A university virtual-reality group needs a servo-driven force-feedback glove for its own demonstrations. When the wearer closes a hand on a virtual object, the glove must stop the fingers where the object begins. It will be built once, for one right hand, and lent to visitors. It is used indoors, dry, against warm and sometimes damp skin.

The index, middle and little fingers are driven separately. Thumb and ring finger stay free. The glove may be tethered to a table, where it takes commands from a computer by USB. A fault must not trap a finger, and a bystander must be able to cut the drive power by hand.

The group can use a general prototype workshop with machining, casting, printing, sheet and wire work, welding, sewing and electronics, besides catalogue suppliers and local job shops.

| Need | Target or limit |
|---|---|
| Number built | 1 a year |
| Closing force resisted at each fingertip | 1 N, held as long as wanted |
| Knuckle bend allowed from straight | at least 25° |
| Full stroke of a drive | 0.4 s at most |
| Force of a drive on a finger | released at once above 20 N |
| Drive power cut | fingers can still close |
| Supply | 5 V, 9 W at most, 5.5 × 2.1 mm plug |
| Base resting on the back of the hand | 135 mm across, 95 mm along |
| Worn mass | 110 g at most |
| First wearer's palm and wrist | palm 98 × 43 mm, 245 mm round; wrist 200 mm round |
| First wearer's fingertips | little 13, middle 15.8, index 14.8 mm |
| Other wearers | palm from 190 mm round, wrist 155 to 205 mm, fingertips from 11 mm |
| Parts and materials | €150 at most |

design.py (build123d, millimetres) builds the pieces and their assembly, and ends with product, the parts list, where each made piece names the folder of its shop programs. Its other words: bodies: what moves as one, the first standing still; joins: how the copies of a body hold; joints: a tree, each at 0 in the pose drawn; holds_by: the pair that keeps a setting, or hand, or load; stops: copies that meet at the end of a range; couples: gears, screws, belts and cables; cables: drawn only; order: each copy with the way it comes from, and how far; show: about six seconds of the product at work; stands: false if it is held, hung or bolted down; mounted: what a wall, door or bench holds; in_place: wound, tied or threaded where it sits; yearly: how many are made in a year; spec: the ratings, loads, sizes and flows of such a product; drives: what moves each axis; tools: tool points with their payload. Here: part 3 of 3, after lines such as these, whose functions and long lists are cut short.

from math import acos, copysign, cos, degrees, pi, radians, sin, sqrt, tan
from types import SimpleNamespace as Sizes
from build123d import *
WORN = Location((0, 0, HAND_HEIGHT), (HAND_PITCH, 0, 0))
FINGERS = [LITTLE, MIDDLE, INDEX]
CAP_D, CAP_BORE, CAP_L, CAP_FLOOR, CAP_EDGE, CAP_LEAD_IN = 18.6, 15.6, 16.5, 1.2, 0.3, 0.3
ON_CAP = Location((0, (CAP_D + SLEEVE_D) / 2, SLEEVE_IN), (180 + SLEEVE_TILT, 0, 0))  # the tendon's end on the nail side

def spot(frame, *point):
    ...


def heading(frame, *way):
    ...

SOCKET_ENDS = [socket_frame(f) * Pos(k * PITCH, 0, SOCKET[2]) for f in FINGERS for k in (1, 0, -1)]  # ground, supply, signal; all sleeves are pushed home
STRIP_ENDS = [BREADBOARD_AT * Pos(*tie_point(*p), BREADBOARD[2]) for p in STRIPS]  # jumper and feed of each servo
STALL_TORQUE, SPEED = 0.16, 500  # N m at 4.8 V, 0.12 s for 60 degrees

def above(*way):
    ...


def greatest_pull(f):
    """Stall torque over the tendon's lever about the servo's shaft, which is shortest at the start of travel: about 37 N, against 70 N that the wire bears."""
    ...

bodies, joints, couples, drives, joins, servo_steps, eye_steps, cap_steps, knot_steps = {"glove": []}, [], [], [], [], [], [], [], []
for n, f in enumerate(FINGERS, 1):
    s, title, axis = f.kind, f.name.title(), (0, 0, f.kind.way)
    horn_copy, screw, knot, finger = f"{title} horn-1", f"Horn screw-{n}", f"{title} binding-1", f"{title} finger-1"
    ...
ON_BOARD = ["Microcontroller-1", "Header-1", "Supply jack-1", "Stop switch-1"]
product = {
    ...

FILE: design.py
    "order": [
        {"put": ["Pad back-1"]}, {"put": ["Palm cuff-1"], "from": above(0, 0, -1), "travel": 20}, {"put": ["Hook tape-1"], "from": above(0, 1, 0), "travel": 50}, *({"put": [f"Cuff stitches-{k}"], "in_place": "threaded"} for k in (1, 2, 3)),
        {"put": ["Wrist strap-1"], "from": above(0, 0, -1), "travel": 20},
        *({"put": [c], "in_place": "threaded"} for c in ("Tail stitches-1", "Strap stitches-1", "Strap stitches-2", "Buckle frame-1", "Buckle prong-1")),
        {"put": ["Rivet-1"], "from": above(-1, 0, 0), "travel": 10},
        *({"put": [f"Pad {layer}-1"], "from": above(0, 0, 1), "travel": 20} for layer in ("core", "stiffener", "flap")), {"put": ["Pad stitches-1"], "in_place": "threaded"},
        {"put": ["Servo seat-1", "Servo seat-2"], "from": above(0, 0, 1), "travel": 10},
        {"put": ["Base tape-1"], "in_place": "wound"}, *servo_steps,  # horns go on first: the index servo will hide the middle horn's screw
        *(step for name in ("middle", "index", "little") for step in ({"put": [f"@{name} servo"], "from": above(0, 0, 1), "travel": 30}, {"put": [f"{name.title()} tape-1"], "in_place": "wound"})),
        {"put": ["Lead tape-1"], "in_place": "wound"}, *eye_steps,  # the tendons are soldered before the hand goes in
        {"put": ["Hand-1", *(f"{f.name.title()} {bone}-1" for f in FINGERS for bone in ("knuckle", "finger"))], "from": above(0, 1, 0), "travel": 180}, *cap_steps, *knot_steps,
        {"put": [f"Servo socket-{k + 1}" for k in range(3)], "from": [0, -1, 0], "travel": 20},  # they come crimped on the servos' leads
        {"group": "controller", "steps": [{"put": ["Controller board-1"]}, {"put": ON_BOARD[:3], "from": [0, 0, 1], "travel": 15}, {"put": ["Stop switch-1", "Stop knob-1"], "from": [0, 0, 1], "travel": 15},
                                          {"put": [f"Foot-{k + 1}" for k in range(4)], "from": [0, 0, -1], "travel": 10}]},
        {"put": ["@controller"], "from": [0, 0, 1], "travel": 20}, {"put": ["Breadboard-1"], "from": [0, 0, 1], "travel": 20}, {"put": ["Harness plug-1"], "from": [0, 0, 1], "travel": 15},
        *({"put": [f"Jumper end-{k}"], "from": heading(place, 0, 0, 1), "travel": 15} for k, place in enumerate(SOCKET_ENDS + STRIP_ENDS, 1)),
    ],
    "show": [*({"move": {f.name: f.travel}, "seconds": 0.7} for f in FINGERS[::-1]),
             {"move": {"index": 0, "middle": 0, "little": 0}, "seconds": 1}, {"move": {"index": 80, "middle": 95, "little": 115}, "seconds": 1.2}, {"move": {"index": 0, "middle": 0, "little": 0}, "seconds": 1.2}],
    "stands": False,
    "mounted": ["Hand-1"],  # the wearer's arm holds it up; breadboard and controller lie loose on the table
    "spec": {"grams": 120,  # estimate: 80 g worn, 40 g of tether and controller, without the wearer's hand
             "volts": 5, "watts": 9, "loads": [{"joint": f.name, "newton_metres": STALL_TORQUE} for f in FINGERS]
             + [{"on": f"Finger cap-{n}", "newtons": round(greatest_pull(f)), "way": heading(WORN * f.cap * ON_CAP, 0, 0, 1), "at": spot(WORN * f.cap, 0, CAP_D / 2, CAP_L)} for n, f in enumerate(FINGERS, 1)]},
}
